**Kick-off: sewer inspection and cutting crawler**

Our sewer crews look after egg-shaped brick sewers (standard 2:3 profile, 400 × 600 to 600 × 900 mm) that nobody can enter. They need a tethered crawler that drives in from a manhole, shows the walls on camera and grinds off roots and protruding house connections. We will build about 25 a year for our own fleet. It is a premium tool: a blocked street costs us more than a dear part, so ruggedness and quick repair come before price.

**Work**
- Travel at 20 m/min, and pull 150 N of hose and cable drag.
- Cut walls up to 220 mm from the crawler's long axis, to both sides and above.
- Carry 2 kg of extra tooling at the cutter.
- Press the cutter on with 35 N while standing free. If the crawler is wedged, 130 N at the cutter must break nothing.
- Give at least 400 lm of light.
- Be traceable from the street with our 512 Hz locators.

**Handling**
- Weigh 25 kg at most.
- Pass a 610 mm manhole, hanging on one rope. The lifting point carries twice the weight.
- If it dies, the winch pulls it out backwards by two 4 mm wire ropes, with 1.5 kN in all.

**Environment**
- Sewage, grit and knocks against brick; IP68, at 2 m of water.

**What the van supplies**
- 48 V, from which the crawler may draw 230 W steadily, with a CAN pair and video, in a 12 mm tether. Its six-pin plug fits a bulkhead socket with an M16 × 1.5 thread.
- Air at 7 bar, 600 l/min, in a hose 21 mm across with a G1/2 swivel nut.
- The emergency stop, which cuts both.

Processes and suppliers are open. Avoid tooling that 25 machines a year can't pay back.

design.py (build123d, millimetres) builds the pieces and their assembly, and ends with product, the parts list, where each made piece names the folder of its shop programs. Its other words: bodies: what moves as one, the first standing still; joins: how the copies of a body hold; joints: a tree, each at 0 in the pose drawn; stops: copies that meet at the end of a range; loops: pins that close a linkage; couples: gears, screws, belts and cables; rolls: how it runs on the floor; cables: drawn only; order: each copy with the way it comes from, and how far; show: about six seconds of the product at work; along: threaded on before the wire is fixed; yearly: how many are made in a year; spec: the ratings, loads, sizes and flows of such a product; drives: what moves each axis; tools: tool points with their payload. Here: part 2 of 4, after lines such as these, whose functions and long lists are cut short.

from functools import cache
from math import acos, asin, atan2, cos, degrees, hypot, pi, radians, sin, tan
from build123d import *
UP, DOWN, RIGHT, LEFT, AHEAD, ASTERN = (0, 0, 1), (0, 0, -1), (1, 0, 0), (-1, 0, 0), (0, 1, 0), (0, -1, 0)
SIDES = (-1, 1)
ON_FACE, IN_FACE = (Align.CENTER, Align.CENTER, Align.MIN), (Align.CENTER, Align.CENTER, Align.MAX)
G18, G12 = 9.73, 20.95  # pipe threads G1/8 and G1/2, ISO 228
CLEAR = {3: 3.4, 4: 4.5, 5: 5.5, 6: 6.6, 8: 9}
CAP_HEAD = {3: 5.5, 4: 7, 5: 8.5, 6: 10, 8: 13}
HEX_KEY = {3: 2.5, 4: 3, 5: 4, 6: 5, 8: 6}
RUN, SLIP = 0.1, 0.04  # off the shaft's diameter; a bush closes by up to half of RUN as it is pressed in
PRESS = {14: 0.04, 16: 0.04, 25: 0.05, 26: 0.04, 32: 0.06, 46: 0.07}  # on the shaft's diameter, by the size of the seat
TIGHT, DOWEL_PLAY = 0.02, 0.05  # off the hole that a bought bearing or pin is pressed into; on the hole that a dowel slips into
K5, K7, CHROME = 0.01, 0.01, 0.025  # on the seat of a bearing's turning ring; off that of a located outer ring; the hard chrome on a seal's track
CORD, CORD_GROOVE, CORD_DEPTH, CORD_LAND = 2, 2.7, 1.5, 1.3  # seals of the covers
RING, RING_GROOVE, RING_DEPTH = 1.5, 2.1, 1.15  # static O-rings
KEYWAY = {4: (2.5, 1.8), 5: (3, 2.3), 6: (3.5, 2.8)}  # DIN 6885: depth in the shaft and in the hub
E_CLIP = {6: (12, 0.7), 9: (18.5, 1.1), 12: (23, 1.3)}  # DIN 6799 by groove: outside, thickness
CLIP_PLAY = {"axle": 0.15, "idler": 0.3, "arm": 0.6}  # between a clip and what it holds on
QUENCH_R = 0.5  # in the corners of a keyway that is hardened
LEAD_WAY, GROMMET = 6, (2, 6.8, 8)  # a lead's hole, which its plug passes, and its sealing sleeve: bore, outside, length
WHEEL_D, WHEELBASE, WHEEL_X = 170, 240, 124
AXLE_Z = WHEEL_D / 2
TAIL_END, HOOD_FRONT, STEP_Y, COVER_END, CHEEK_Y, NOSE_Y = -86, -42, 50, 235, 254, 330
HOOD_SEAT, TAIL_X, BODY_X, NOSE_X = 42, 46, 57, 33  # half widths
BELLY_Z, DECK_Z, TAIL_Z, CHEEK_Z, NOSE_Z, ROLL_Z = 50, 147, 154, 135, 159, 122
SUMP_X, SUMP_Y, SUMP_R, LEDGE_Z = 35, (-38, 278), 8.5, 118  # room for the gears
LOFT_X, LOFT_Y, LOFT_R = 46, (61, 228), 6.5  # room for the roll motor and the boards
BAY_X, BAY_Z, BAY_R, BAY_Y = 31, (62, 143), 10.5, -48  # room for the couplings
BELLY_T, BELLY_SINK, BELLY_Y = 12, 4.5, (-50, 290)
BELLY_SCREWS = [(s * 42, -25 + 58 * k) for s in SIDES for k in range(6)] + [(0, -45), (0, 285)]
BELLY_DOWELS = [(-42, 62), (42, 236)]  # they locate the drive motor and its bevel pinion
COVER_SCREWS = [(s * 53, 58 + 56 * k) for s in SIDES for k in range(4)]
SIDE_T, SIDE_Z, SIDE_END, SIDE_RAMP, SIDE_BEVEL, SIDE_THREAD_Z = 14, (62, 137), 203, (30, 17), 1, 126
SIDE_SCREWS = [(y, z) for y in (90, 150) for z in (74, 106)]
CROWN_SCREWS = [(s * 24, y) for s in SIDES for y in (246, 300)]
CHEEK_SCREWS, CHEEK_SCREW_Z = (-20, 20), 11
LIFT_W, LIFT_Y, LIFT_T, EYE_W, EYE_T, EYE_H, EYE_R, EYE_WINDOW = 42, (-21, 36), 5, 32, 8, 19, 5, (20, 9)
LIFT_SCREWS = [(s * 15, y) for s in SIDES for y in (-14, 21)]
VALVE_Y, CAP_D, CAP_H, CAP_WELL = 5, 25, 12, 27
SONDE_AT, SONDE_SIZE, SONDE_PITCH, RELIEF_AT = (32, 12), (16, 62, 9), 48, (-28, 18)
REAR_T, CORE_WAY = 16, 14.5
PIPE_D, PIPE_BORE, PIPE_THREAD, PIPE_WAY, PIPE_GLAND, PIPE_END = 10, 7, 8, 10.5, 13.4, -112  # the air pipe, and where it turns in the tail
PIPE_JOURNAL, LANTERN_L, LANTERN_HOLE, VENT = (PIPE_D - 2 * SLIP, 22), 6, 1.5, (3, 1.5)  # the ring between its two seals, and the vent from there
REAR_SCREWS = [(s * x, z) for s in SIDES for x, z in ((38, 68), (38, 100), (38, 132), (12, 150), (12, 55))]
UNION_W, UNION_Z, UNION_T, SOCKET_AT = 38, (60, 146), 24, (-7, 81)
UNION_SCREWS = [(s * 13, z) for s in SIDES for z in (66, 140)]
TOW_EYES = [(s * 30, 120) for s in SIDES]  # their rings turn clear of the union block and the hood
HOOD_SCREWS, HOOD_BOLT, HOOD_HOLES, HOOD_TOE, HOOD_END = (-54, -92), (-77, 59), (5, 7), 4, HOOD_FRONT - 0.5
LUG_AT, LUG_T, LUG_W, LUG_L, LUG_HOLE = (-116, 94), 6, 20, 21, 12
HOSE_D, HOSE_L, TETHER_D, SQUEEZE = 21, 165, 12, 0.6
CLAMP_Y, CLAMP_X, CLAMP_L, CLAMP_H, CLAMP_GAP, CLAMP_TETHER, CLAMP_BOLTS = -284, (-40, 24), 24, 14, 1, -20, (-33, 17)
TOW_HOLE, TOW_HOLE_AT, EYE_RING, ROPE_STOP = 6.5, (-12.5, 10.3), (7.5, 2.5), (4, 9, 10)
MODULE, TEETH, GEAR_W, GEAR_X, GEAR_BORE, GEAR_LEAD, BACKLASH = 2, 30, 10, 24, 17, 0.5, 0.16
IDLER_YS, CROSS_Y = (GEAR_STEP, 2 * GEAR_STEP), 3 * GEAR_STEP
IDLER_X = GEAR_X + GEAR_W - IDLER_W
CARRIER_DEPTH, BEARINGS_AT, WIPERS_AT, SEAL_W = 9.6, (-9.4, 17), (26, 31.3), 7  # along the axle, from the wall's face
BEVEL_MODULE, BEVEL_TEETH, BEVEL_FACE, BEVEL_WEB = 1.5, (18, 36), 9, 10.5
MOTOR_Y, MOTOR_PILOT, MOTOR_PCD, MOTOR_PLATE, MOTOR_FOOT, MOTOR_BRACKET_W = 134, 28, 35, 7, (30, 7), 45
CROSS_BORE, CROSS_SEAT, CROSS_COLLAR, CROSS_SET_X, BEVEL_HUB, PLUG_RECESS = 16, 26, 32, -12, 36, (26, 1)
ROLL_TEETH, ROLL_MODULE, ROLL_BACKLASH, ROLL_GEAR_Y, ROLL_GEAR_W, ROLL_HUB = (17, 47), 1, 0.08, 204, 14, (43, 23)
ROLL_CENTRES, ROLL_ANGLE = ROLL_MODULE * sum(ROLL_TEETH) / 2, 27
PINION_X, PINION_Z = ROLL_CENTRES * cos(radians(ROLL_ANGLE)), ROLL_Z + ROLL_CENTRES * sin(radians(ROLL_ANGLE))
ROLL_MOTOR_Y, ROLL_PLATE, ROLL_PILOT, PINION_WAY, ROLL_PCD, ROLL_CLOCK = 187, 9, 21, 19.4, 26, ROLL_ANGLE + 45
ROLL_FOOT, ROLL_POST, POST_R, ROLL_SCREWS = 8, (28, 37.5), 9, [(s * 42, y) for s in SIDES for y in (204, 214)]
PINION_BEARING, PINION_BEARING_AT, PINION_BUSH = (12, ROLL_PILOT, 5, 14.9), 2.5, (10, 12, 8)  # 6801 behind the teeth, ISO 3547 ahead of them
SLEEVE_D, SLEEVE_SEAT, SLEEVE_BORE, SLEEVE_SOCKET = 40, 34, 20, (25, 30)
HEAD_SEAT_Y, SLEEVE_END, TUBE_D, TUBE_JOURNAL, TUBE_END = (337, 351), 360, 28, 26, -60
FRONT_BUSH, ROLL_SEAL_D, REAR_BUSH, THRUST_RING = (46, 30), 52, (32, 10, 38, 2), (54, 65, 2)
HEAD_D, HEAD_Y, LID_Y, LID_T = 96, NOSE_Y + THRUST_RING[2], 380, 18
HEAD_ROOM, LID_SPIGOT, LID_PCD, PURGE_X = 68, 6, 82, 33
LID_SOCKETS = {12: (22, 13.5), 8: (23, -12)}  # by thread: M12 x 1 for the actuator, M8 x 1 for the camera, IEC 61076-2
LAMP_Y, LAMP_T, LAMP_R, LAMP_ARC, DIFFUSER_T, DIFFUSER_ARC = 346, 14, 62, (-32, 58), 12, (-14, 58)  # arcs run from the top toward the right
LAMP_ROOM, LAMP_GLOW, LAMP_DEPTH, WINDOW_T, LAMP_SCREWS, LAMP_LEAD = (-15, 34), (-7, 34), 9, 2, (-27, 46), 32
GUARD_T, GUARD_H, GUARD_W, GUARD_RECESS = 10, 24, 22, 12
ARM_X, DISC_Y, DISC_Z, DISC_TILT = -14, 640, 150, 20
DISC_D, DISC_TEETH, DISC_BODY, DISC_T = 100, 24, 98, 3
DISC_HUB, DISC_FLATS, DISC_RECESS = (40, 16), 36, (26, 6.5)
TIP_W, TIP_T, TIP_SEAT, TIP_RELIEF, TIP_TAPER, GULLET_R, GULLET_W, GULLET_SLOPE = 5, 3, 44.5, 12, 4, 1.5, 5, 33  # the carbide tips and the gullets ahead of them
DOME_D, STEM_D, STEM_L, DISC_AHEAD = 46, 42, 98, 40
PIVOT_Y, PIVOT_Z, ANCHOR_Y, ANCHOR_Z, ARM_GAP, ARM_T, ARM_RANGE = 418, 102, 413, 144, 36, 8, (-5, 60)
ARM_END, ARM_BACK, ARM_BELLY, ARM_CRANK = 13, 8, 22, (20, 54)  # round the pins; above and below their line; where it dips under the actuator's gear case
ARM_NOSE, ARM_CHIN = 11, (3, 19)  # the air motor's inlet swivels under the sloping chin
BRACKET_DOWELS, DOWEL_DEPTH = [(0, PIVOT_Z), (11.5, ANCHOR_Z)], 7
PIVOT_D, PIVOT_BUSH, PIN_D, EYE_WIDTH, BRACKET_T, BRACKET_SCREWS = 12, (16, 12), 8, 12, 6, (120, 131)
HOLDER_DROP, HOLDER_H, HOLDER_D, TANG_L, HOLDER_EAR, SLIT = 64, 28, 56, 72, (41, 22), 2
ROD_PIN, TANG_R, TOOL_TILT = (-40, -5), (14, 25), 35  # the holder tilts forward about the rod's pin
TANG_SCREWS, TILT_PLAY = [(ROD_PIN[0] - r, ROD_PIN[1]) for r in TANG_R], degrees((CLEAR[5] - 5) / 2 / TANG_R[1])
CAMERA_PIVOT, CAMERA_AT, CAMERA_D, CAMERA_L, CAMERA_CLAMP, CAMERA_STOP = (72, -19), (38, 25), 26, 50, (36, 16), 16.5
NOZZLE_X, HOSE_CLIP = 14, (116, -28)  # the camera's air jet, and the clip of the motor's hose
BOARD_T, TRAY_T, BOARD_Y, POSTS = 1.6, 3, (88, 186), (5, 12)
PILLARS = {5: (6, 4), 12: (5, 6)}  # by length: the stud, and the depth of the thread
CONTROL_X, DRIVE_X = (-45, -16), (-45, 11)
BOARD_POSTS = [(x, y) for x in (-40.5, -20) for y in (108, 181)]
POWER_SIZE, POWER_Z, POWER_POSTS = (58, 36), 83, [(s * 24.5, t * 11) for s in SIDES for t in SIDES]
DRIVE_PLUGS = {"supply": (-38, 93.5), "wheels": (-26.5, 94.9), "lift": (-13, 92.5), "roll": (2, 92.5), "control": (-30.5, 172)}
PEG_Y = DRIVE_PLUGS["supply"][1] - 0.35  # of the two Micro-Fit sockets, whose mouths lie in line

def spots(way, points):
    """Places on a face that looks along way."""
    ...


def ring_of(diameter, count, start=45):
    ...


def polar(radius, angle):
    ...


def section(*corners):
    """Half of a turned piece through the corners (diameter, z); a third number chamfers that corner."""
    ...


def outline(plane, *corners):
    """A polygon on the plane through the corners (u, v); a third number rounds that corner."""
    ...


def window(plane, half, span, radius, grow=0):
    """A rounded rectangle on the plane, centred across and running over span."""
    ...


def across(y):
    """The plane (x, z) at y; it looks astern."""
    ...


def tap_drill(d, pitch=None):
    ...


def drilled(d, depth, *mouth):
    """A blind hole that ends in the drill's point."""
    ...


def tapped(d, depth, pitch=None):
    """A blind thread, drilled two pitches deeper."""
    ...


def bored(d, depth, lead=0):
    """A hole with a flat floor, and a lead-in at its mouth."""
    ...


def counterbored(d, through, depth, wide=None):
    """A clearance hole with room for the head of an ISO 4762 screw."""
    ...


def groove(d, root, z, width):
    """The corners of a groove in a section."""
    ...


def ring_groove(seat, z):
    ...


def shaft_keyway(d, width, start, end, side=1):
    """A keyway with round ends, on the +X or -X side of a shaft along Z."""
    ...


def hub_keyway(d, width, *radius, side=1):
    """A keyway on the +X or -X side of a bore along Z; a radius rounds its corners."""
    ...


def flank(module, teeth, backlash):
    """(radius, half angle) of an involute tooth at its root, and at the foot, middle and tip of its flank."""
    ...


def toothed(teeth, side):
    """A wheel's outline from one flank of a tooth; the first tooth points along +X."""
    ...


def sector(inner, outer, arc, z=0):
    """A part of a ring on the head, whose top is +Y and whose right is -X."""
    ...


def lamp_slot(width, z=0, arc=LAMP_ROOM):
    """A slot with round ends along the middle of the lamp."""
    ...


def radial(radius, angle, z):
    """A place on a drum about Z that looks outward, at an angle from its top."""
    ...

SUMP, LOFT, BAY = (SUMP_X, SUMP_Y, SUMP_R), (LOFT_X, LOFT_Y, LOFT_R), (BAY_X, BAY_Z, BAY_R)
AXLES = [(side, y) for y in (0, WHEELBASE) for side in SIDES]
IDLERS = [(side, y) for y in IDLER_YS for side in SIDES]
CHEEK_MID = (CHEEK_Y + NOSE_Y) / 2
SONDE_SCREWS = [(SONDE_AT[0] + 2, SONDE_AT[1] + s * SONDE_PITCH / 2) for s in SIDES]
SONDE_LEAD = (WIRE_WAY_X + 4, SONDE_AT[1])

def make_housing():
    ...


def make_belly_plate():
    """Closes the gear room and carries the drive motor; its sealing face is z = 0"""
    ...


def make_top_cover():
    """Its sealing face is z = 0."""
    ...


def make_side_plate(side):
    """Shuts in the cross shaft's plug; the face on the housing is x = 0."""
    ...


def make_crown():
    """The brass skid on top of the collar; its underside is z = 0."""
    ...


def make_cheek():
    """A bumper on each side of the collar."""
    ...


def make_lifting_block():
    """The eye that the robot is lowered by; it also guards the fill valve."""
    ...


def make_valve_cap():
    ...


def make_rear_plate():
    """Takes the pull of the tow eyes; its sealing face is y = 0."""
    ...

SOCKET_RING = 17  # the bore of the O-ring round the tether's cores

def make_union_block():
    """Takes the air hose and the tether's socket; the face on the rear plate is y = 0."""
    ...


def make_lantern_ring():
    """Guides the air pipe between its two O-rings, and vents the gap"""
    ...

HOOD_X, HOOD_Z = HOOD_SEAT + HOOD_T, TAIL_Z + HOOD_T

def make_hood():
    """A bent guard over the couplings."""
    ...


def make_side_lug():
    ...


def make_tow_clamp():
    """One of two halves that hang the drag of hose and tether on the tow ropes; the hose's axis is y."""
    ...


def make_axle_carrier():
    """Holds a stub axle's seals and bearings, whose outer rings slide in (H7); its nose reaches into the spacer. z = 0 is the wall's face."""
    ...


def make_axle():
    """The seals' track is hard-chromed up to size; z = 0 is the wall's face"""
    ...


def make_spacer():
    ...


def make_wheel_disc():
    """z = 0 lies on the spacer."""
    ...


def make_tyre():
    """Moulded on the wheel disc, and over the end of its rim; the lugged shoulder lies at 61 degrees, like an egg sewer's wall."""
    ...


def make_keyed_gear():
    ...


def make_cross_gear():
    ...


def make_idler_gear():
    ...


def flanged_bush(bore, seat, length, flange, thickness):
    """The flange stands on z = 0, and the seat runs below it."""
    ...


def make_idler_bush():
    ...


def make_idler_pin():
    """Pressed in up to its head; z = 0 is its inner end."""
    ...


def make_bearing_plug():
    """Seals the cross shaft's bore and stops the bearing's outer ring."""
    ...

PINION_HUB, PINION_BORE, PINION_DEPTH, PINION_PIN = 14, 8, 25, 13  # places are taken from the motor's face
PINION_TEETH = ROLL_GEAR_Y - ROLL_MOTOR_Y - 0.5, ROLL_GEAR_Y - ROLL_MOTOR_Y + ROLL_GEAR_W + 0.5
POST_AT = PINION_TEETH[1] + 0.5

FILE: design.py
def make_roll_pinion():
    """Runs in a bearing on each side of its teeth, and takes only torque from the gearhead; z = 0 is the motor's face."""
    (start, end), bore = PINION_TEETH, PINION_BORE + RUN
    seat, shoulder, journal, tip = PINION_BEARING[0] + K5, PINION_BEARING_AT + PINION_BEARING[2], PINION_BUSH[0] - SLIP, POST_AT + PINION_BUSH[2]
    with BuildPart() as pinion:
        revolve(section((0, PINION_BEARING_AT), (seat, PINION_BEARING_AT, 0.3), (seat, shoulder), (PINION_HUB, shoulder), (PINION_HUB, end), (journal, end), (journal, tip, 0.5), (0, tip)), Axis.Z)
        fillet(pinion.edges().filter_by(GeomType.CIRCLE).filter_by(lambda edge: hypot(edge.radius - journal / 2, edge.arc_center.Z - end) < 0.01), QUENCH_R)
        extrude(Plane.XY.offset(start) * toothed(ROLL_TEETH[0], flank(ROLL_MODULE, ROLL_TEETH[0], ROLL_BACKLASH)), amount=end - start, dir=UP)
        with Locations(spots(DOWN, [(0, 0, 0)])):
            drilled(bore, PINION_DEPTH)
        with Locations(radial(PINION_HUB / 2, 0, PINION_PIN)):
            bored(3 - TIGHT, PINION_HUB)
    return pinion.part


def make_roll_bracket():
    """A bridge on the two ledges, with a post for the pinion's front journal; the motor's face is y = 0, and the feet stand on z = 0."""
    half, motor, tube = LOFT_X - 0.1, PINION_Z - LEDGE_Z, ROLL_Z - LEDGE_Z
    reach, (left, right), cheek = POST_AT + PINION_BUSH[2], ROLL_POST, PINION_X - POST_R
    with BuildPart() as bracket:
        extrude(outline(across(reach), (left, 0), (half, 0), (half, ROLL_FOOT), (right, ROLL_FOOT, 4.2), (right, motor + POST_R, 8.5), (cheek, motor + POST_R, 8.5),
                        (cheek, motor - 3.5, 5), (left, ROLL_FOOT - 1, 4.2)), amount=reach)
        with Locations((0, 0, ROLL_FOOT)):
            Box(2 * LOFT_X, 2 * POST_AT, 2 * motor, align=ON_FACE, mode=Mode.SUBTRACT)
        extrude(outline(Plane.XY, (-half, 0), (-half, reach), (-SUMP_X - 0.5, reach), (-SUMP_X - 0.5, 0)), amount=ROLL_FOOT)
        with BuildSketch(across(ROLL_PLATE)):
            add(outline(Plane.XY, (-half, 0), (half, 0), (half, motor + 16, 15), (11, motor + 16, 8), (-12, 26, 8), (-21, 15, 6.5), (-half, 15, 6)))  # the boards' link passes over its low side
            with Locations((0, tube - 10)):
                SlotCenterToCenter(20, TUBE_D + 2, rotation=90, mode=Mode.SUBTRACT)
        extrude(amount=ROLL_PLATE)
        extrude(outline(Plane.XY, (-half, 0), (half, 0), (half, reach, LOFT_R), (-half, reach, LOFT_R)), amount=3 * motor, mode=Mode.INTERSECT)
        with Locations(spots(ASTERN, [(PINION_X, 0, motor)])):
            bored(ROLL_PILOT, PINION_BEARING_AT + PINION_BEARING[2])
            bored(PINION_WAY, ROLL_PLATE)
            bored(PINION_BUSH[1] - TIGHT, reach)
        with Locations(spots(AHEAD, [(PINION_X + x, ROLL_PLATE, motor + z) for x, z in ring_of(ROLL_PCD, 4, ROLL_CLOCK)])):
            bored(CLEAR[3], ROLL_PLATE)
        with Locations([(x, y - ROLL_MOTOR_Y, ROLL_FOOT) for x, y in ROLL_SCREWS]):
            bored(CLEAR[4], ROLL_FOOT)
    return bracket.part


def make_front_bush():
    seat, length = FRONT_BUSH
    with BuildPart() as bush:
        revolve(section((SLEEVE_D, 0, 0.5), (seat + PRESS[seat], 0, 0.8), (seat + PRESS[seat], length, 0.3), (SLEEVE_D, length, 0.8)), Axis.Z)
    return bush.part


def make_rear_bush():
    return flanged_bush(TUBE_JOURNAL, *REAR_BUSH)


def make_thrust_ring():
    bore, outside, thickness = THRUST_RING
    with BuildPart() as ring:
        revolve(section((bore, 0), (outside, 0), (outside, thickness - 0.05), (bore, thickness - 0.05)), Axis.Z)
    return ring.part


# ================================================================ head and lamp: z is forward, +Y is up and -X is right
LID_SCREWS = ring_of(LID_PCD, 6, 30)
LAMP_MID = LAMP_Y + LAMP_T / 2
LAMP_LEAD_Y = LAMP_MID + 1.5


def make_head():
    """The rotary head; z = 0 bears on the thrust ring."""
    z = lambda y: y - HEAD_Y
    spigot = THRUST_RING[0] - 0.2
    with BuildPart() as head:
        revolve(section((SLEEVE_D, -1.5, 0.8), (spigot, -1.5, 0.3), (spigot, 0), (HEAD_D, 0, 1.5), (HEAD_D, z(LID_Y), 0.5), (HEAD_ROOM, z(LID_Y), 0.8), (HEAD_ROOM, z(HEAD_SEAT_Y[1])),
                        (SLEEVE_SEAT, z(HEAD_SEAT_Y[1])), (SLEEVE_SEAT, z(HEAD_SEAT_Y[0]), 0.4), (SLEEVE_D, z(HEAD_SEAT_Y[0]))), Axis.Z)
        hub_keyway(SLEEVE_SEAT, 5)
        with Locations([(x, y, z(LID_Y)) for x, y in LID_SCREWS]):
            tapped(5, 10)
        with Locations([radial(HEAD_D / 2, angle, z(LAMP_MID)) for angle in LAMP_SCREWS]):
            tapped(3, 8)
        with Locations(radial(HEAD_D / 2, LAMP_LEAD, z(LAMP_LEAD_Y))):
            bored(LEAD_WAY, (HEAD_D - HEAD_ROOM) / 2 + 1)  # for the lamp's lead
    return head.part


AIR_PORT_Z, ELBOW_FLAT = LID_T / 2, HEAD_D / 2 - 1  # a flat of 18 x 19 seats the elbow's sealing ring, ISO 1179-1


def make_head_lid():
    """Carries the arm, and leads the air from the axis out to the right; z = 0 lies on the head"""
    with BuildPart() as lid:
        revolve(section((0, -LID_SPIGOT), (HEAD_ROOM - SLIP, -LID_SPIGOT, 0.5), *ring_groove(HEAD_ROOM, -4.3), (HEAD_ROOM - SLIP, 0), (HEAD_D, 0, 0.5), (HEAD_D, LID_T, 1), (0, LID_T)), Axis.Z)
        with Locations([(x, y, LID_T) for x, y in LID_SCREWS]):
            counterbored(5, LID_T, 6)
        with Locations([(-ARM_X, z - ROLL_Z, LID_T) for z in BRACKET_SCREWS]):
            tapped(6, 11.5)
        with Locations([(-ARM_X - x, z - ROLL_Z, LID_T) for x, z in BRACKET_DOWELS]):
            drilled(5 - TIGHT, DOWEL_DEPTH)
        for d, (x, z) in LID_SOCKETS.items():
            with Locations((-x, z, LID_T)):
                bored(d, 10)
                bored(tap_drill(d, 1), LID_T + LID_SPIGOT)
        with Locations((-PURGE_X, 0, LID_T)):
            bored(5, LID_T - AIR_PORT_Z)  # M5: air for the camera's window
        with Locations(spots(DOWN, [(0, 0, -LID_SPIGOT)])):
            drilled(tap_drill(PIPE_D, 1), LID_SPIGOT + AIR_PORT_Z + 3, (PIPE_D, 0), (PIPE_D, -PIPE_THREAD - 1.5), (tap_drill(PIPE_D, 1), -PIPE_THREAD - 1.5))  # M10 x 1
        with Locations(radial(ELBOW_FLAT, 90, AIR_PORT_Z)):
            Box(HEAD_D, HEAD_D, 2, align=ON_FACE, mode=Mode.SUBTRACT)
            bored(G18, 8)
            bored(tap_drill(G18), ELBOW_FLAT - 0.5)
    return lid.part


PIPE_L = LID_Y - LID_SPIGOT + PIPE_THREAD - PIPE_END


def make_air_pipe():
    """Screwed into the lid with sealant (M10 x 1); its ground rear end, z = 0, turns in two O-rings"""
    journal, length = PIPE_JOURNAL
    with BuildPart() as pipe:
        revolve(section((PIPE_BORE, 0), (journal, 0, 1), (journal, length), (PIPE_D, length), (PIPE_D, PIPE_L, 0.6), (PIPE_BORE, PIPE_L)), Axis.Z)
    return pipe.part


LAMP_SLOT, LAMP_FLOOR = 10, LAMP_T - LAMP_DEPTH


def make_lamp_body():
    with BuildPart() as body:
        extrude(sector(HEAD_D / 2, LAMP_R, LAMP_ARC), amount=LAMP_T, dir=UP)
        extrude(lamp_slot(LAMP_SLOT - 3.5, arc=LAMP_GLOW), amount=LAMP_T, mode=Mode.SUBTRACT)  # lets light back into the diffuser, which shuts it all round
        extrude(lamp_slot(LAMP_SLOT, LAMP_FLOOR), amount=LAMP_DEPTH, mode=Mode.SUBTRACT)
        extrude(lamp_slot(LAMP_SLOT + 2, LAMP_T - WINDOW_T), amount=WINDOW_T, mode=Mode.SUBTRACT)
        with Locations(radial(LAMP_R, LAMP_SCREWS[0], LAMP_T / 2)):
            counterbored(3, LAMP_R - HEAD_D / 2 + 1, 4)
        with Locations(radial(LAMP_R, LAMP_SCREWS[1], LAMP_T / 2)):
            bored(CLEAR[3], LAMP_R - HEAD_D / 2 + 1)
        with Locations(radial(HEAD_D / 2 + 4, LAMP_LEAD, LAMP_LEAD_Y - LAMP_Y)):
            bored(LEAD_WAY, 5)
    return body.part


def make_lamp_window():
    with BuildPart() as pane:
        extrude(lamp_slot(LAMP_SLOT + 1.7), amount=WINDOW_T)
    return pane.part


def make_lamp_diffuser():
    """The lamp's opal back."""
    with BuildPart() as diffuser:
        extrude(sector(HEAD_D / 2 + 0.3, LAMP_R, DIFFUSER_ARC), amount=DIFFUSER_T, dir=UP)
    return diffuser.part


def make_lamp_guard():
    """A fender on the lamp's outer corner; it stands along +Y from the roll axis."""
    with BuildPart() as guard:
        with BuildSketch() as ear:
            add(outline(Plane.XY, (-GUARD_W / 2 - 3, LAMP_R - 4), (GUARD_W / 2 - 2, LAMP_R - 4), (GUARD_W / 2, LAMP_R + GUARD_H + 2, 6), (-GUARD_W / 2 + 2, LAMP_R + GUARD_H - 8, 8)))
            Circle(LAMP_R, mode=Mode.SUBTRACT)
        extrude(amount=GUARD_T)
        with Locations(spots(DOWN, [(1, LAMP_R + GUARD_H / 2 - 2, 0)])):
            bored(GUARD_RECESS, 0.8)
        with Locations(radial(LAMP_R + GUARD_H + 2, 0, GUARD_T / 2)):
            counterbored(3, GUARD_H + 4, GUARD_H - 2)
    return guard.part


# ================================================================ arm and cutter
SPINDLE = Vector(0, *polar(1, DISC_TILT))
STEM = Vector(0, *polar(1, DISC_TILT + 90))
DOME_AT = Vector(ARM_X, DISC_Y, DISC_Z) - SPINDLE * DISC_AHEAD
HOLDER_AT = DOME_AT - STEM * HOLDER_DROP
PIVOT_AT, ANCHOR_AT = Vector(ARM_X, PIVOT_Y, PIVOT_Z), Vector(ARM_X, ANCHOR_Y, ANCHOR_Z)
ROD_AT, *TANG_AT = (HOLDER_AT + SPINDLE * u + STEM * v for u, v in (ROD_PIN, *TANG_SCREWS))
ACTUATOR_L, BRACKET_W = (ROD_AT - ANCHOR_AT).length, ARM_GAP - 3
BRACKET_Y = LID_Y + LID_T
FORK_W, FORK_FLOOR = EYE_WIDTH + 0.4, BRACKET_Y - PIVOT_Y + BRACKET_T


def in_arm(point):
    """A point of the arm, as seen from the right with the pivot as its origin."""
    return point.Y - PIVOT_Y, point.Z - PIVOT_Z


def make_arm_bracket():
    """The pivot's axis is x"""
    back, (pin, anchor) = BRACKET_Y - PIVOT_Y, in_arm(ANCHOR_AT)
    with BuildPart() as bracket:
        shape = outline(Plane.YZ, (back, -12), (12, -12, 11.5), (12, 12, 11.5), (back + BRACKET_T, 12, 4.5), (back + BRACKET_T, anchor - 10, 4.5),
                        (pin + 10, anchor - 10, 9.5), (pin + 10, anchor + 10, 9.5), (back, anchor + 10))
        extrude(shape, amount=BRACKET_W / 2, both=True)
        with Locations((0, FORK_FLOOR, anchor)):
            Box(FORK_W, 30, 30, align=(Align.CENTER, Align.MIN, Align.CENTER), mode=Mode.SUBTRACT)
        with Locations(spots(RIGHT, [(BRACKET_W / 2, 0, 0)])):
            bored(PIVOT_BUSH[0], BRACKET_W, 0.5)
        with Locations(spots(RIGHT, [(BRACKET_W / 2, pin, anchor)])):
            bored(PIN_D, BRACKET_W, 0.5)
        with Locations(spots(AHEAD, [(0, back + BRACKET_T + 6, z - PIVOT_Z) for z in BRACKET_SCREWS])):
            counterbored(6, BRACKET_T + 6, 6)
        with Locations(spots(ASTERN, [(x, back, z - PIVOT_Z) for x, z in BRACKET_DOWELS])):
            drilled(5 + DOWEL_PLAY, DOWEL_DEPTH)
    return bracket.part


def make_arm_plate():
    """The pivot is its origin, and x runs forward"""
    nose = Vector(in_arm(ROD_AT))
    length, round_end, (start, end), behind = nose.length, ARM_END - 0.5, ARM_CRANK, DISC_TILT + 180
    with BuildPart() as plate:
        with BuildSketch():
            add(outline(Plane((0, 0, 0), x_dir=nose, z_dir=UP), (-ARM_END, ARM_END, round_end), (start, ARM_END, 40), (end, ARM_BACK, 40), (length + ARM_NOSE, ARM_NOSE, 8),
                        (length + ARM_NOSE, -ARM_CHIN[0], 8), (length - ARM_CHIN[1], -ARM_BELLY, 20), (end, -ARM_BELLY, 40), (start, -ARM_END, 40), (-ARM_END, -ARM_END, round_end)))
            with Locations(nose):
                for radius in TANG_R:  # the holder's screws run in these
                    SlotArc(Edge.make_circle(radius, start_angle=behind - TOOL_TILT, end_angle=behind), CLEAR[5], mode=Mode.SUBTRACT)
        extrude(amount=ARM_T)
        Hole(PIVOT_D / 2)
        with Locations(nose):
            Hole(PIN_D / 2)
        with Locations(CAMERA_PIVOT):
            Hole(6 / 2)  # M6
        with Locations((CAMERA_PIVOT[0], CAMERA_PIVOT[1] - CAMERA_STOP), HOSE_CLIP):
            Hole(4 / 2)  # M4
    return plate.part


HOLDER_SCREWS = [(-(HOLDER_EAR[0] - 7), z) for z in (-7, 7)]


def make_tool_holder():
    """A slit clamp about z, with a forked tang toward -y"""
    prong, root = FORK_W / 2, ROD_PIN[0] + 12
    with BuildPart() as holder:
        with BuildSketch() as plan:
            Circle(HOLDER_D / 2)
            Rectangle(ARM_GAP, TANG_L, align=(Align.CENTER, Align.MAX))
            Rectangle(*HOLDER_EAR, align=(Align.MAX, Align.CENTER))
            fillet([corner for corner in plan.vertices() if abs(hypot(corner.X, corner.Y) - HOLDER_D / 2) < 0.01 and (corner.Y < -1 or corner.X < -1)], 4.2)
            add(outline(Plane.XY, (-prong, -TANG_L - 1), (prong, -TANG_L - 1), (prong, root, 4.2), (-prong, root, 4.2)), mode=Mode.SUBTRACT)
            Circle(STEM_D / 2, mode=Mode.SUBTRACT)
            Rectangle(HOLDER_D, SLIT, align=(Align.MAX, Align.CENTER), mode=Mode.SUBTRACT)
        extrude(amount=HOLDER_H / 2, both=True)
        with Locations(spots(RIGHT, [(ARM_GAP / 2, *ROD_PIN)])):
            bored(PIN_D, ARM_GAP)
        with Locations(spots(RIGHT, [(ARM_GAP / 2, u, v) for u, v in TANG_SCREWS])):
            bored(5, ARM_GAP)  # M5
        with Locations(spots(ASTERN, [(x, -HOLDER_EAR[1] / 2, z) for x, z in HOLDER_SCREWS])):
            bored(CLEAR[5], HOLDER_EAR[1] / 2)
            bored(5, HOLDER_EAR[1])  # M5 beyond the slit
    return holder.part


def clip_pin(d, root, grip, play=SLIP):
    """A pin with a head at one end and an E-clip at the other; the head bears on z = 0."""
    shank, clip, neck = d - play, E_CLIP[root][1] + 0.05, grip + CLIP_PLAY["arm"]
    with BuildPart() as pin:
        revolve(section((0, -3), (d + 4, -3, 0.5), (d + 4, 0), (shank, 0), *groove(shank, root, neck, clip), (shank, neck + clip + 2, 0.5), (0, neck + clip + 2)), Axis.Z)
    return pin.part


ARM_W = ARM_GAP + 2 * ARM_T


def make_arm_pin():
    return clip_pin(PIVOT_D, 9, ARM_W, 2 * SLIP)


def make_rod_pin():
    return clip_pin(PIN_D, 6, ARM_W)


def make_anchor_pin():
    return clip_pin(PIN_D, 6, BRACKET_W)


def make_pivot_bush():
    return flanged_bush(PIVOT_D, *PIVOT_BUSH, 22, (ARM_GAP - BRACKET_W) / 2 - 0.1)


SPINDLE_D, DISC_SEAT, DISC_GRIP = 12, DISC_AHEAD - DISC_HUB[1], DISC_HUB[1] - DISC_RECESS[1]  # the seat's distance from the dome's middle


def gullet():
    """The seat of a tip, and the room for chips ahead of it."""
    rim, front = DISC_D / 2 + 1, GULLET_W - TIP_T
    return outline(Plane.XY, (rim, -TIP_T), (TIP_SEAT, -TIP_T, GULLET_R), (TIP_SEAT, front, GULLET_R), (rim, front + (rim - TIP_SEAT) * tan(radians(GULLET_SLOPE))))


def make_cutter_disc():
    """The body of a carbide-tipped disc; its nut lies below the tips, and a spanner holds its flats. z = 0 lies on the spindle's shoulder."""
    (hub, front), recess = DISC_HUB, DISC_RECESS[0]
    with BuildPart() as disc:
        revolve(section((SPINDLE_D, 0, 0.4), (hub, 0, 1), (hub, front - DISC_T), (DISC_BODY, front - DISC_T), (DISC_BODY, front), (recess, front), (recess, DISC_GRIP), (SPINDLE_D, DISC_GRIP)), Axis.Z)
        with BuildSketch():
            with PolarLocations(0, DISC_TEETH):
                add(gullet())
        extrude(amount=front, mode=Mode.SUBTRACT)
        with PolarLocations(DISC_FLATS / 2, 2, 90):
            Box(hub / 4, hub, front - DISC_T, align=(Align.MIN, Align.CENTER, Align.MIN), mode=Mode.SUBTRACT)
        hub_keyway(SPINDLE_D, 4)
    return disc.part


def make_camera_bracket():
    """Swings on a screw along x, and holds the camera along y, out beside the tool"""
    (x, z), (ring, width) = CAMERA_AT, CAMERA_CLAMP
    low, high = z - ring / 2, z + ring / 2
    with BuildPart() as bracket:
        extrude(outline(Plane.XZ, (0, -8), (8, -8), (8, low, 3.2), (x + ring / 2, low, 14), (x + ring / 2, high, 14), (x - ring / 3, high, 14), (0, z + 4, 8)), amount=width / 2, both=True)
        with Locations(spots(AHEAD, [(x, width / 2, z)])):
            bored(CAMERA_D, width, 0.5)
        with Locations(spots(AHEAD, [(NOZZLE_X, width / 2, z)])):
            bored(5, width)  # M5
        with Locations(spots(RIGHT, [(12, 0, 0)])):
            counterbored(6, 12, 4, 12.5)
        with Locations((x, 0, high)):
            bored(4, ring / 2)  # M4
    return bracket.part


# ================================================================ boards
def flat_with_holes(span_x, span_y, thickness, holes, d=3.2):
    with BuildPart() as flat:
        with BuildSketch():
            with Locations((sum(span_x) / 2, sum(span_y) / 2)):
                RectangleRounded(span_x[1] - span_x[0], span_y[1] - span_y[0], 4)
            with Locations(holes):
                Circle(d / 2, mode=Mode.SUBTRACT)
        extrude(amount=thickness)
    return flat.part


def make_board_tray():
    with BuildPart() as tray:
        add(flat_with_holes(CONTROL_X, BOARD_Y, TRAY_T, BOARD_POSTS[:2], CLEAR[3]))
        with Locations(BOARD_POSTS[2:]):
            Hole(3 / 2)  # M3
    return tray.part


def make_control_board():
    return flat_with_holes(CONTROL_X, BOARD_Y, BOARD_T, BOARD_POSTS)


def make_drive_board():
    with BuildPart() as board:
        add(flat_with_holes(DRIVE_X, BOARD_Y, BOARD_T, BOARD_POSTS))
        with Locations([(DRIVE_PLUGS[plug][0], PEG_Y) for plug in ("supply", "wheels")]):
            Hole(3 / 2)  # the pegs of the Micro-Fit sockets
    return board.part


def make_power_board():
    return flat_with_holes(*((-size / 2, size / 2) for size in POWER_SIZE), BOARD_T, POWER_POSTS)


def make_lamp_board():
    with BuildPart() as board:
        extrude(lamp_slot(LAMP_SLOT - 0.6), amount=BOARD_T)
    return board.part


# ================================================================ bought parts
def hexagon(across_flats, z, height, mode=Mode.ADD):
    with BuildSketch(Plane.XY.offset(z)) as shape:
        RegularPolygon(across_flats / 2, 6, major_radius=False)
    extrude(shape.sketch, amount=height, mode=mode)


def turned(*corners):
    with BuildPart() as part:
        revolve(section(*corners), Axis.Z)
    return part.part


@cache
def cap_screw(d, length):
    with BuildPart() as screw:
        revolve(section((0, -length), (d, -length, 0.1 * d), (d, 0), (CAP_HEAD[d], 0), (CAP_HEAD[d], d, 0.1 * d), (0, d)), Axis.Z)
        hexagon(HEX_KEY[d], d, -0.55 * d, Mode.SUBTRACT)
    return screw.part


@cache
def button_screw(d, length):
    head, high = 1.9 * d, 0.55 * d
    with BuildPart() as screw:
        revolve(section((0, -length), (d, -length, 0.1 * d), (d, 0), (head, 0), (head, 0.15 * high), (0.9 * head, 0.4 * high), (0.7 * head, 0.75 * high), (0.4 * head, high), (0, high)), Axis.Z)
        hexagon(0.62 * d, high, -0.6 * high, Mode.SUBTRACT)
    return screw.part


def hexagon_bolt(length):
    with BuildPart() as bolt:
        revolve(section((0, -length), (6, -length, 0.6), (6, 0), (0, 0)), Axis.Z)
        hexagon(10, 0, 4)
    return bolt.part


def set_screw(d, length):
    with BuildPart() as screw:
        revolve(section((0, -length), (d, -length, 0.12 * d), (d, 0), (0, 0)), Axis.Z)
        hexagon(d / 2, 0, -0.4 * length, Mode.SUBTRACT)
    return screw.part


def nut(d, across_flats, height):
    with BuildPart() as part:
        hexagon(across_flats, 0, height)
        Hole(d / 2)
    return part.part


def washer(bore, outside, thickness):
    return turned((bore, 0), (outside, 0), (outside, thickness), (bore, thickness))


def dowel(d, length):
    return turned((0, 0), (d, 0, 0.1 * d), (d, length, 0.1 * d), (0, length))


@cache
def e_clip(root):
    outside, thickness = E_CLIP[root]
    with BuildPart() as clip:
        add(washer(root, outside, thickness))
        Box(outside, 0.85 * root, 3 * thickness, align=(Align.MIN, Align.CENTER, Align.CENTER), mode=Mode.SUBTRACT)
    return clip.part


def key(d, width, length, ends=SlotOverall):
    """DIN 6885 A, or B with a Rectangle's ends, as it lies in a shaft along Z."""
    with BuildPart() as part:
        with BuildSketch(Plane((d / 2 - KEYWAY[width][0], 0, 0), x_dir=UP, z_dir=RIGHT)):
            ends(length, width)
        extrude(amount=width)
        chamfer(part.faces().sort_by(Axis.X)[-1].edges(), 0.25)
    return part.part


def o_ring(bore, cord):
    with BuildPart() as ring:
        Torus((bore + cord) / 2, cord / 2)
    return ring.part


def cord_ring(*room):
    """An O-ring as it lies in a cover's groove."""
    path = window(Plane.XY, *room, CORD_LAND + CORD_GROOVE / 2).outer_wire()
    with BuildPart() as ring:
        with BuildSketch(Plane(path @ 0, z_dir=path % 0)):
            Circle(CORD / 2)
        sweep(path=path)
    return ring.part


def lip_seal(shaft, outside):
    """DIN 3760; its lip looks toward +Z. The head's two stand back to back, against the gas inside and the water outside."""
    return turned((shaft + 1.5, 0), (outside, 0, 0.4), (outside, SEAL_W), (outside - 3, SEAL_W), (outside - 3, 1.8), (shaft + 4, 1.8), (shaft + 4, SEAL_W - 1), (shaft + 1, SEAL_W - 1), (shaft - 0.5, SEAL_W - 2.2))


def inner_ring(bearing):
    bore, _, width, ring = bearing
    return washer(bore, ring, width)


def outer_ring(bearing):
    _, outside, width, ring = bearing
    return turned((ring + 1, 0.3), (outside - 3.5, 0.3), (outside - 3.5, 0), (outside, 0), (outside, width), (outside - 3.5, width), (outside - 3.5, width - 0.3), (ring + 1, width - 0.3))


def lock_nut(d, outside):
    """DIN 981."""
    with BuildPart() as part:
        revolve(section((d, 0), (outside, 0, 1), (outside, 7, 1), (d, 7)), Axis.Z)
        with PolarLocations(outside / 2, 4, 45):
            Box(4, 5, 16, mode=Mode.SUBTRACT)
    return part.part


def pillar(length):
    """A hexagon spacer, M3 male and female."""
    stud, depth = PILLARS[length]
    with BuildPart() as part:
        hexagon(5.5, 0, length)
        Cylinder(3 / 2, stud, align=IN_FACE)
        with Locations((0, 0, length)):
            bored(3, depth)
    return part.part


def fitting(thread, stud, across_flats, hex_h, body_d, body_l, bore):
    """A screw-in fitting along +Z."""
    with BuildPart() as part:
        Cylinder(thread / 2, stud, align=IN_FACE)
        hexagon(across_flats, 0, hex_h)
        revolve(section((0, hex_h), (body_d, hex_h), (body_d, hex_h + body_l, 0.8), (0, hex_h + body_l)), Axis.Z)
        if bore:
            Hole(bore / 2)
    return part.part


PUSH_IN_L, ELBOW_H, INLET_H = 16, 13, 21


def push_in(bore):
    """M5 for a 4 mm tube."""
    with BuildPart() as part:
        add(fitting(5, 4, 8, 4, 8, PUSH_IN_L - 4, bore))
        with Locations((0, 0, PUSH_IN_L)):
            bored(4, 10)
    return part.part


def air_elbow(height):
    """G1/8 for a 10 mm hose, which leaves along +X through a union nut."""
    with BuildPart() as part:
        add(fitting(G18, 6, 14, 4, 14, height + 4, 0))
        with Locations(spots(RIGHT, [(0, 0, height)])):
            add(turned((0, 0), (13, 0), (13, 10), (15, 10), (15, 20, 0.8), (10, 20), (10, 1), (0, 1)))
            Cylinder(5, 20, align=ON_FACE, mode=Mode.SUBTRACT)
        with Locations((0, 0, height)):
            bored(6, height + 6)
    return part.part


def air_nozzle():
    """M5, with a tube that is bent to blow along -X."""
    rise, bend = CAMERA_L / 2 - CAMERA_CLAMP[1] / 2 + 2, 6
    with BuildPart() as nozzle:
        add(fitting(5, 4, 7, 3, 5, 3, 1.5))
        with BuildLine(Plane.XZ):
            FilletPolyline((0, 5), (0, rise), (-bend - 4, rise), radius=bend)
        with BuildSketch(Plane.XY.offset(5)):
            Circle(3 / 2)
            Circle(1.5 / 2, mode=Mode.SUBTRACT)
        sweep()
    return nozzle.part


CLIP_LOOP = (-11, 6)


def hose_clip():
    """DIN 3016, for a 10 mm hose along X; its screw is the origin."""
    with BuildPart() as clip:
        with BuildSketch(Plane.YZ):
            add(outline(Plane.XY, (5, 0), (5, 2), (CLIP_LOOP[0], 2), (CLIP_LOOP[0], 0)))
            with Locations(CLIP_LOOP):
                Circle(CLIP_LOOP[1])
                Circle(10 / 2, mode=Mode.SUBTRACT)
        extrude(amount=9 / 2, both=True)
        Hole(CLEAR[4] / 2)
    return clip.part


ADAPTER_HEX, ADAPTER_L, SWIVEL_AT, SWIVEL_NUT, FITTING_L = 6, 16, 7, 13, 35


def hose_adapter():
    """G1/2 at both ends, ISO 8434-6."""
    return fitting(G12, 9, 27, ADAPTER_HEX, G12, ADAPTER_L - ADAPTER_HEX, 12)


def hose_fitting():
    """A swivel nut G1/2 on a crimped sleeve."""
    with BuildPart() as part:
        hexagon(27, 0, SWIVEL_NUT)
        revolve(section((0, SWIVEL_NUT), (19, SWIVEL_NUT), (19, SWIVEL_NUT + 1.5), (25, SWIVEL_NUT + 1.5, 0.8), (25, FITTING_L, 0.8), (0, FITTING_L)), Axis.Z)
        Hole(12 / 2)
        Cylinder(G12 / 2, ADAPTER_L - SWIVEL_AT, align=ON_FACE, mode=Mode.SUBTRACT)
        with Locations((0, 0, FITTING_L)):
            bored(HOSE_D, FITTING_L - SWIVEL_NUT - 3)
    return part.part


SOCKET_HEX, SOCKET_L, PLUG_END = 4, 12, 32
BOOT_AT, BOOT_L, BOOT_LEAN = 25, 25, 30  # the actuator's angled plug leads up and to the left, clear of the rising camera


def lid_socket(d):
    return fitting(d, 8, d + 2, SOCKET_HEX, d, SOCKET_L - SOCKET_HEX, 0)


def plug_ring(d):
    """The corners of the ring that screws on a socket."""
    return (0, SOCKET_L), (d, SOCKET_L), (d, SOCKET_HEX + 1.5), (d + 2.5, SOCKET_HEX + 1.5, 0.4)


def lid_plug(d):
    """z = 0 is the lid's face."""
    return turned(*plug_ring(d), (d + 2.5, PLUG_END - 12), (6, PLUG_END), (0, PLUG_END))


def angled_plug(d):
    """Its lead leaves along +Y; z = 0 is the lid's face."""
    with BuildPart() as plug:
        revolve(section(*plug_ring(d), (d + 2.5, BOOT_AT + d / 2, 1), (0, BOOT_AT + d / 2)), Axis.Z)
        with Locations(spots(AHEAD, [(0, 0, BOOT_AT)])):
            add(turned((0, 0), (9, 0), (9, BOOT_L - 12), (6, BOOT_L), (0, BOOT_L)))
    return plug.part


def coupler(width, height, length, lead):
    """A mated plug and socket in a lead that runs along Z."""
    with BuildPart() as part:
        Box(width, height, length)
        Hole(lead / 2)
    return part.part


PLUG_AT = 20


def tether_plug():
    """The yellow boot of the tether's plug."""
    return turned((0, -8), (11, -8), (11, 0), (18, 0, 0.5), (18, 14), (15, 20), (14, 46), (0, 46))


def tether_socket():
    with BuildPart() as part:
        add(fitting(16, 9, 19, 5, 18, PLUG_AT - 5, 0))
        with Locations((0, 0, PLUG_AT)):
            bored(11, 8)
    return part.part

def eye_bolt():
    with BuildPart() as bolt:
        revolve(section((0, -7), (5, -7, 0.5), (5, 0), (12, 0), (10, 5), (0, 5)), Axis.Z)
        with Locations(Plane.YZ.shift_origin((0, 0, EYE_RING[0] + 4))):
            Torus(*EYE_RING)
    return bolt.part


def sonde():
    with BuildPart() as part:
        Box(*SONDE_SIZE, align=ON_FACE)
        fillet(part.edges().group_by(Axis.Z)[-1] + part.edges().filter_by(Axis.Z), 2.5)
        with Locations([(x - SONDE_AT[0], y - SONDE_AT[1], SONDE_SIZE[2]) for x, y in SONDE_SCREWS]):
            counterbored(3, SONDE_SIZE[2], 3.5)
    return part.part


def gearmotor(pilot, pcd, thread, shaft, *cans):
    """The case of a motor with gearhead and encoder, as cans (diameter, length); its face is z = 0."""
    with BuildPart() as case:
        Cylinder((pilot - SLIP) / 2, 2, align=ON_FACE)
        z = 0
        for d, length in cans:
            revolve(section((0, z), (d, z, 0.5), (d, z - length, 0.5), (0, z - length)), Axis.Z)
            z -= length
        with Locations((0, 0, 2)):
            bored(shaft + 0.1, 14)
        with Locations(*ring_of(pcd, 4)):
            bored(thread, 8)
    return case.part


def output_shaft(d, length, pin, pin_at):
    with BuildPart() as shaft:
        revolve(section((0, -11.9), (d, -11.9), (d, length, 0.5), (0, length)), Axis.Z)
        with Locations(radial(d / 2, 0, pin_at)):
            bored(pin, d)
    return shaft.part


def bevel_gear(teeth, mate, bore, front, hub_d, back):
    """A straight bevel gear whose cone has its apex at the origin and opens toward +Z."""
    cone = atan2(teeth, mate)
    length = BEVEL_MODULE * hypot(teeth, mate) / 2
    virtual = teeth / cos(cone)
    on_heel = lambda r: (r * cos(cone), length * cos(cone) - (r - BEVEL_MODULE * virtual / 2) * sin(cone))
    side = [(on_heel(r), half / cos(cone)) for r, half in flank(BEVEL_MODULE, virtual, 0.16)]
    (root_r, root_z), (tip_r, tip_z), toe = side[0][0], side[-1][0], 1 - BEVEL_FACE / length
    at = lambda z: (Plane.XY.offset(z) * toothed(teeth, [(r / height * z, half) for (r, height), half in side])).outer_wire()
    with BuildPart() as gear:
        revolve(section((0, root_z), (2 * root_r, root_z), (2 * tip_r + 0.6 * cos(cone), tip_z - 0.3 * sin(cone)), (2 * tip_r * toe + 0.6 * cos(cone), tip_z * toe - 0.3 * sin(cone)),
                        (2 * root_r * toe, root_z * toe), (0, root_z * toe)), Axis.Z)
        add(Solid.make_loft([at(tip_z * toe - 1), at(root_z + 1)], ruled=True), mode=Mode.INTERSECT)
        revolve(section((0, root_z - 0.5), (hub_d, root_z - 0.5), (hub_d, back, 0.5), (0, back)), Axis.Z)
        if front:
            revolve(section((0, 0), (2 * root_r * toe - 2, 0), (2 * root_r * toe - 2, front), (0, front)), Axis.Z, mode=Mode.SUBTRACT)
            revolve(section((0, front), (hub_d, front), (hub_d, root_z), (0, root_z)), Axis.Z)
        Hole(bore / 2)
    return gear.part


BEVEL_BACK, BEVEL_PIN = 38, 33.5


def bevel_pinion():
    with BuildPart() as pinion:
        add(bevel_gear(*BEVEL_TEETH, 12, 0, 22, BEVEL_BACK))
        with Locations(radial(11, 0, BEVEL_PIN)):
            bored(4, 22)
    return pinion.part


def bevel_wheel():
    with BuildPart() as wheel:
        add(bevel_gear(*BEVEL_TEETH[::-1], CROSS_SEAT, BEVEL_WEB, BEVEL_HUB, GEAR_X))
        hub_keyway(CROSS_SEAT, 6)
    return wheel.part


ACTUATOR_GEARS, ACTUATOR_TUBE, ACTUATOR_MOTOR, ACTUATOR_OFFSET = (12, 38), (24, 117), (30, 104), 42.5  # from and to; diameter and end


def clevis_eye(z):
    with Locations(Plane.YZ.shift_origin((0, 0, z))):
        Cylinder(8, EYE_WIDTH)
        Cylinder(PIN_D / 2, EYE_WIDTH, mode=Mode.SUBTRACT)


def actuator_case():
    """Its eye is the origin and its rod runs along +Z; the motor lies beside the screw, outside the arm's left plate."""
    (start, end), (tube, mouth), (motor, tail) = ACTUATOR_GEARS, ACTUATOR_TUBE, ACTUATOR_MOTOR
    with BuildPart() as case:
        with BuildSketch(Plane.XY.offset(start)), Locations((-ACTUATOR_OFFSET / 2, 0)):
            SlotCenterToCenter(ACTUATOR_OFFSET, motor + 1)
        extrude(amount=end - start)
        chamfer(case.faces().sort_by(Axis.Z)[0].edges(), 2)
        revolve(section((12.1, end), (tube, end), (tube, mouth, 2), (12.1, mouth)), Axis.Z)
        with Locations((-ACTUATOR_OFFSET, 0)):
            add(turned((0, end), (motor, end), (motor, tail, 2), (0, tail)))
        Box(EYE_WIDTH, 14, start + 1, align=ON_FACE)
        clevis_eye(0)
    return case.part


def actuator_rod():
    with BuildPart() as rod:
        revolve(section((0, ACTUATOR_L - 112), (12, ACTUATOR_L - 112), (12, ACTUATOR_L - 12), (10, ACTUATOR_L - 11), (10, ACTUATOR_L), (0, ACTUATOR_L)), Axis.Z)
        clevis_eye(ACTUATOR_L)
    return rod.part


INLET_X, INLET_Y, SPINDLE_STUD = 2 - STEM_D / 2, 10.5 - STEM_L, 6.5


def air_motor():
    """A vane motor with a domed angle head: the spindle runs along +Z, and the stem along -Y."""
    with BuildPart() as case:
        Sphere(DOME_D / 2)
        revolve(section((0, 0), (DOME_D - 1, 0), (DOME_D - 1, 12), (54, 15), (54, 23, 1.5), (0, 23)), Axis.Z)
        with Locations(spots(ASTERN, [(0, 0, 0)])):
            add(turned((0, 0), (36, 0), (36, 27), (STEM_D - SLIP, 31), (STEM_D - SLIP, STEM_L, 1.5), (0, STEM_L)))
        with Locations(spots(LEFT, [(-STEM_D / 2, INLET_Y, 0)])):
            bored(17, 2)
            bored(G18, 10)
        with Locations((0, 0, 24)):
            bored(20.1, 15)
    return case.part


def air_spindle():
    top = DISC_SEAT + DISC_GRIP
    with BuildPart() as spindle:
        revolve(section((0, 9.1), (20, 9.1), (20, DISC_SEAT), (SPINDLE_D - SLIP, DISC_SEAT), (SPINDLE_D - SLIP, top - 0.5), (10, top - 0.5), (10, top + SPINDLE_STUD, 1), (0, top + SPINDLE_STUD)), Axis.Z)
        shaft_keyway(SPINDLE_D, 4, DISC_SEAT + 0.5, DISC_SEAT + 8.5)
    return spindle.part


def carbide_tip():
    """It cuts toward +Y, wider than the disc; its top and both its sides fall away behind the edge."""
    rim, drop, taper = DISC_D / 2, TIP_T * tan(radians(TIP_RELIEF)), TIP_T * tan(radians(TIP_TAPER))
    with BuildPart() as tip:
        extrude(outline(Plane.XY, (rim, 0), (TIP_SEAT, 0), (TIP_SEAT, -TIP_T, GULLET_R), (rim - drop, -TIP_T)), amount=TIP_W / 2, both=True)
        extrude(outline(Plane.YZ, (0, -TIP_W / 2), (0, TIP_W / 2), (-TIP_T, TIP_W / 2 - taper), (-TIP_T, taper - TIP_W / 2)), amount=rim, mode=Mode.INTERSECT)
    return tip.part


def camera():
    """It looks along +Z through a sapphire window."""
    half = CAMERA_L / 2
    return turned((0, -half), (10, -half), (10, -half + 6), (CAMERA_D - SLIP, -half + 6, 1), (CAMERA_D - SLIP, half - 8), (CAMERA_D + 3, half - 8), (CAMERA_D + 3, half, 1), (20, half), (18, half - 1.5), (0, half - 1.5))


# ================================================================ places
def on_axle(side, y, x=TAIL_X, spin=0):
    """z points outward along an axle, and +X forward."""
    return Plane((side * x, y, AXLE_Z), x_dir=AHEAD, z_dir=(side, 0, 0)).location * Rot(0, 0, side * spin)


def on_roll(y, x=0, z=ROLL_Z):
    """z points forward, and +Y up."""
    return Plane((x, y, z), x_dir=LEFT, z_dir=AHEAD).location


def on_pin(point, x):
    """z points to the right along a pin of the arm, and +X forward."""
    return Plane(point + Vector(x, 0, 0), x_dir=AHEAD, z_dir=RIGHT).location


def in_shaft(angle, y, radius=7.5):
    """A point at an angle from the top of the roll axis."""
    return radius * sin(radians(angle)), y, ROLL_Z + radius * cos(radians(angle))


def in_lid(socket, y):
    """A point on the axis of one of the lid's sockets."""
    return LID_SOCKETS[socket][0], y, ROLL_Z + LID_SOCKETS[socket][1]


def midway(start, end):
    """z points along a lead that runs across the head, and +X forward."""
    return Plane((Vector(start) + Vector(end)) / 2, x_dir=AHEAD, z_dir=Vector(end) - Vector(start)).location


HALF_TOOTH = 180 / TEETH
FLIP = Rot(180, 0, 0)
CROSS = on_axle(1, CROSS_Y, 0, HALF_TOOTH)
MOTOR = on_roll(MOTOR_Y, 0, AXLE_Z)
BEVEL_SPIN = 4.5 * 360 / BEVEL_TEETH[0] - 2 * HALF_TOOTH  # a gap meets the wheel, and the cross pin lies 12 degrees off level
PINION = on_roll(ROLL_MOTOR_Y, PINION_X, PINION_Z)
PINION_SPIN = -ROLL_ANGLE + 180 / ROLL_TEETH[0] + (180 - ROLL_ANGLE) * ROLL_TEETH[1] / ROLL_TEETH[0]
REAR_FACE = TAIL_END - REAR_T
UNION_FACE = REAR_FACE - UNION_T
HOSE_START = UNION_FACE - SWIVEL_AT - SWIVEL_NUT - 3
CLAMP = Plane((0, CLAMP_Y, ROLL_Z), x_dir=UP, z_dir=LEFT).location
POWER = Plane((0, BAY_Y - POSTS[0], POWER_Z), x_dir=RIGHT, z_dir=ASTERN).location
HOLDER = Plane(HOLDER_AT, x_dir=RIGHT, z_dir=STEM).location
TOOL = Plane(DOME_AT, x_dir=LEFT, z_dir=SPINDLE).location
ACTUATOR = Plane(ANCHOR_AT, x_dir=RIGHT, z_dir=ROD_AT - ANCHOR_AT).location
CAMERA_SCREW = PIVOT_AT + Vector(ARM_W / 2, *CAMERA_PIVOT)
CAMERA = CAMERA_SCREW + Vector(CAMERA_AT[0], 0, CAMERA_AT[1])
NOZZLE = CAMERA_SCREW + Vector(NOZZLE_X, 0, CAMERA_AT[1])
CLIP = on_pin(PIVOT_AT + Vector(0, *HOSE_CLIP), ARM_W / 2) * Rot(0, 0, -14)
ELBOW = on_roll(LID_Y) * radial(ELBOW_FLAT, 90, AIR_PORT_Z) * Rot(0, 0, -30)  # it aims the hose past the arm's pivot
ACTUATOR_PLUG = Plane(in_lid(12, BRACKET_Y), x_dir=LEFT, z_dir=AHEAD).location * Rot(0, 0, -BOOT_LEAN)
INLET = TOOL * Plane((INLET_X, INLET_Y, 0), x_dir=DOWN, z_dir=LEFT).location * Rot(0, 0, -4)
COUPLER_Y, COUPLER_R, LAMP_COUPLER_R = SLEEVE_END + 7, 26, 29
COUPLER_RUNS = [(in_shaft(angle, COUPLER_Y, COUPLER_R), in_lid(d, COUPLER_Y)) for d, angle in ((12, -25), (8, 190))]
LAMP_RUN = [in_shaft(angle, LAMP_LEAD_Y, LAMP_COUPLER_R) for angle in (90, LAMP_LEAD)]

if __name__ == "__main__":
    wall = [on_axle(*axle) for axle in AXLES]
    wheel = [on_axle(*axle, WHEEL_X) for axle in AXLES]
    idler = [on_axle(side, y, IDLER_X, HALF_TOOTH * (y == IDLER_YS[0])) for side, y in IDLERS]
    ends = [on_axle(side, CROSS_Y, 0, HALF_TOOTH) for side in SIDES]
    tang = [on_pin(point, s * ARM_W / 2) * Rot(90 - 90 * s, 0, 0) for s in SIDES for point in TANG_AT]
    lamp, lid = on_roll(LAMP_Y), on_roll(LID_Y)
    sockets = {d: lid * Pos(-x, z, LID_T) for d, (x, z) in LID_SOCKETS.items()}
    up = lambda z: Pos(0, 0, z)
    opening_up = lambda side: Rot(0, 0, 90 * side)
    carrier, axle, spacer, disc, tyre = make_axle_carrier(), make_axle(), make_spacer(), make_wheel_disc(), make_tyre()
    keyed_gear, idler_gear, idler_bush, idler_pin, plug = make_keyed_gear(), make_idler_gear(), make_idler_bush(), make_idler_pin(), make_bearing_plug()
    cross_gear, tip = make_cross_gear(), carbide_tip()
    cheek, lug, clamp, arm_plate, pivot_bush = make_cheek(), make_side_lug(), make_tow_clamp(), make_arm_plate(), make_pivot_bush()
    assembly = Compound(children=[
        Location() * make_housing(),  # Housing-1
        up(BELLY_Z) * make_belly_plate(),  # Belly plate-1
        up(BELLY_Z - CORD_DEPTH / 2) * cord_ring(*SUMP),  # Belly seal-1
        *[place * cap_screw(4, 16) for place in spots(DOWN, [(x, y, BELLY_Z - BELLY_T + BELLY_SINK) for x, y in BELLY_SCREWS])],  # Belly screw
        *[Pos(x, y, BELLY_Z - 10) * dowel(4, 16) for x, y in BELLY_DOWELS],  # Belly dowel
        up(DECK_Z) * make_top_cover(),  # Top cover-1
        up(DECK_Z + CORD_DEPTH / 2) * cord_ring(*LOFT),  # Cover seal-1
        *[Pos(x, y, DECK_Z + 2.5) * cap_screw(4, 10) for x, y in COVER_SCREWS],  # Cover screw
        Pos(-BODY_X, 0, 0) * make_side_plate(-1),  # Left side plate-1
        Pos(BODY_X, 0, 0) * make_side_plate(1),  # Right side plate-1
        *[place * cap_screw(6, 16) for s in SIDES for place in spots((s, 0, 0), [(s * (BODY_X + SIDE_T - 7), y, z) for y, z in SIDE_SCREWS])],  # Side plate screw
        up(NOSE_Z) * make_crown(),  # Crown-1
        *[Pos(x, y, NOSE_Z + 3) * cap_screw(4, 10) for x, y in CROWN_SCREWS],  # Crown screw
        *[Pos(s * NOSE_X, CHEEK_MID, CHEEK_Z) * Rot(0, 0, 90 - 90 * s) * cheek for s in SIDES],  # Cheek
        *[place * cap_screw(5, 25) for s in SIDES for place in spots((s, 0, 0), [(s * (NOSE_X + 16.5), CHEEK_MID + y, CHEEK_Z + CHEEK_SCREW_Z) for y in CHEEK_SCREWS])],  # Cheek screw
        up(DECK_Z) * make_lifting_block(),  # Lifting block-1
        *[Pos(x, y, DECK_Z + LIFT_T) * button_screw(5, 12) for x, y in LIFT_SCREWS],  # Lifting block screw
        Pos(0, VALVE_Y, DECK_Z) * fitting(8, 8, 13, 3, 8, 5.5, 2),  # Fill valve-1
        Pos(0, VALVE_Y, DECK_Z + 3) * make_valve_cap(),  # Valve cap-1
        Pos(*RELIEF_AT, DECK_Z) * fitting(8, 8, 11, 4, 11, 6, 0),  # Relief valve-1
        Pos(*SONDE_AT, DECK_Z) * sonde(),  # Sonde-1
        *[place * washer(*GROMMET) for place in (Pos(*SONDE_LEAD, DECK_Z) * FLIP, lamp * radial(HEAD_D / 2 + 1.8, LAMP_LEAD, LAMP_LEAD_Y - LAMP_Y) * FLIP)],  # Grommet
        *[Pos(x, y, DECK_Z + SONDE_SIZE[2] - 3.5) * cap_screw(3, 10) for x, y in SONDE_SCREWS],  # Sonde screw

        Pos(0, TAIL_END, 0) * make_rear_plate(),  # Rear plate-1
        across(TAIL_END - CORD_DEPTH / 2).location * cord_ring(*BAY),  # Rear seal-1
        *[place * cap_screw(4, 25) for place in spots(ASTERN, [(x, REAR_FACE, z) for x, z in REAR_SCREWS])],  # Rear plate screw
        Pos(0, REAR_FACE, 0) * make_union_block(),  # Union block-1
        on_roll(REAR_FACE - RING_DEPTH / 2, *SOCKET_AT) * o_ring(SOCKET_RING, RING),  # Socket ring-1
        *[place * cap_screw(4, 25) for place in spots(ASTERN, [(x, UNION_FACE + 5, z) for x, z in UNION_SCREWS])],  # Union screw
        *[on_roll(REAR_FACE + s * (LANTERN_L + CORD_GROOVE) / 2) * o_ring(PIPE_D, CORD) for s in SIDES],  # Pipe ring
        on_roll(REAR_FACE) * make_lantern_ring(),  # Lantern ring-1
        on_roll(UNION_FACE) * FLIP * hose_adapter(),  # Hose adapter-1
        on_roll(UNION_FACE - SWIVEL_AT) * FLIP * hose_fitting(),  # Hose fitting-1
        on_roll(HOSE_START) * FLIP * washer(13, HOSE_D, HOSE_L),  # Air hose-1
        on_roll(UNION_FACE, *SOCKET_AT) * FLIP * tether_socket(),  # Tether socket-1
        on_roll(UNION_FACE - PLUG_AT, *SOCKET_AT) * FLIP * tether_plug(),  # Tether plug-1
        *[on_roll(REAR_FACE, x, z) * FLIP * eye_bolt() for x, z in TOW_EYES],  # Tow eye
        *[CLAMP * Rot(turn, 0, 0) * clamp for turn in (0, 180)],  # Tow clamp
        *[CLAMP * Pos(x, 0, CLAMP_H - 1.5) * cap_screw(5, 30) for x in CLAMP_BOLTS],  # Clamp screw
        *[CLAMP * Pos(x, 0, 1.5 - CLAMP_H) * FLIP * nut(5, 8, 4.7) for x in CLAMP_BOLTS],  # Clamp nut
        *[on_roll(CLAMP_Y - CLAMP_L / 2, s * TOW_HOLE_AT[1], ROLL_Z + TOW_HOLE_AT[0]) * FLIP * washer(*ROPE_STOP) for s in SIDES],  # Rope stop
        Location() * make_hood(),  # Hood-1
        *[Pos(0, y, HOOD_Z) * button_screw(4, 8) for y in HOOD_SCREWS],  # Hood screw
        *[place * hexagon_bolt(12) for s in SIDES for place in spots((s, 0, 0), [(s * HOOD_X, *HOOD_BOLT)])],  # Hood bolt
        *[Pos(s * HOOD_X, *LUG_AT) * Rot(0, 0, 90 - 90 * s) * lug for s in SIDES],  # Side lug
        *[Pos(s * (HOOD_X + LUG_HOLE), LUG_AT[0], LUG_AT[1] + LUG_T) * button_screw(5, 6) for s in SIDES],  # Lug screw

        *[place * carrier for place in wall],  # Axle carrier
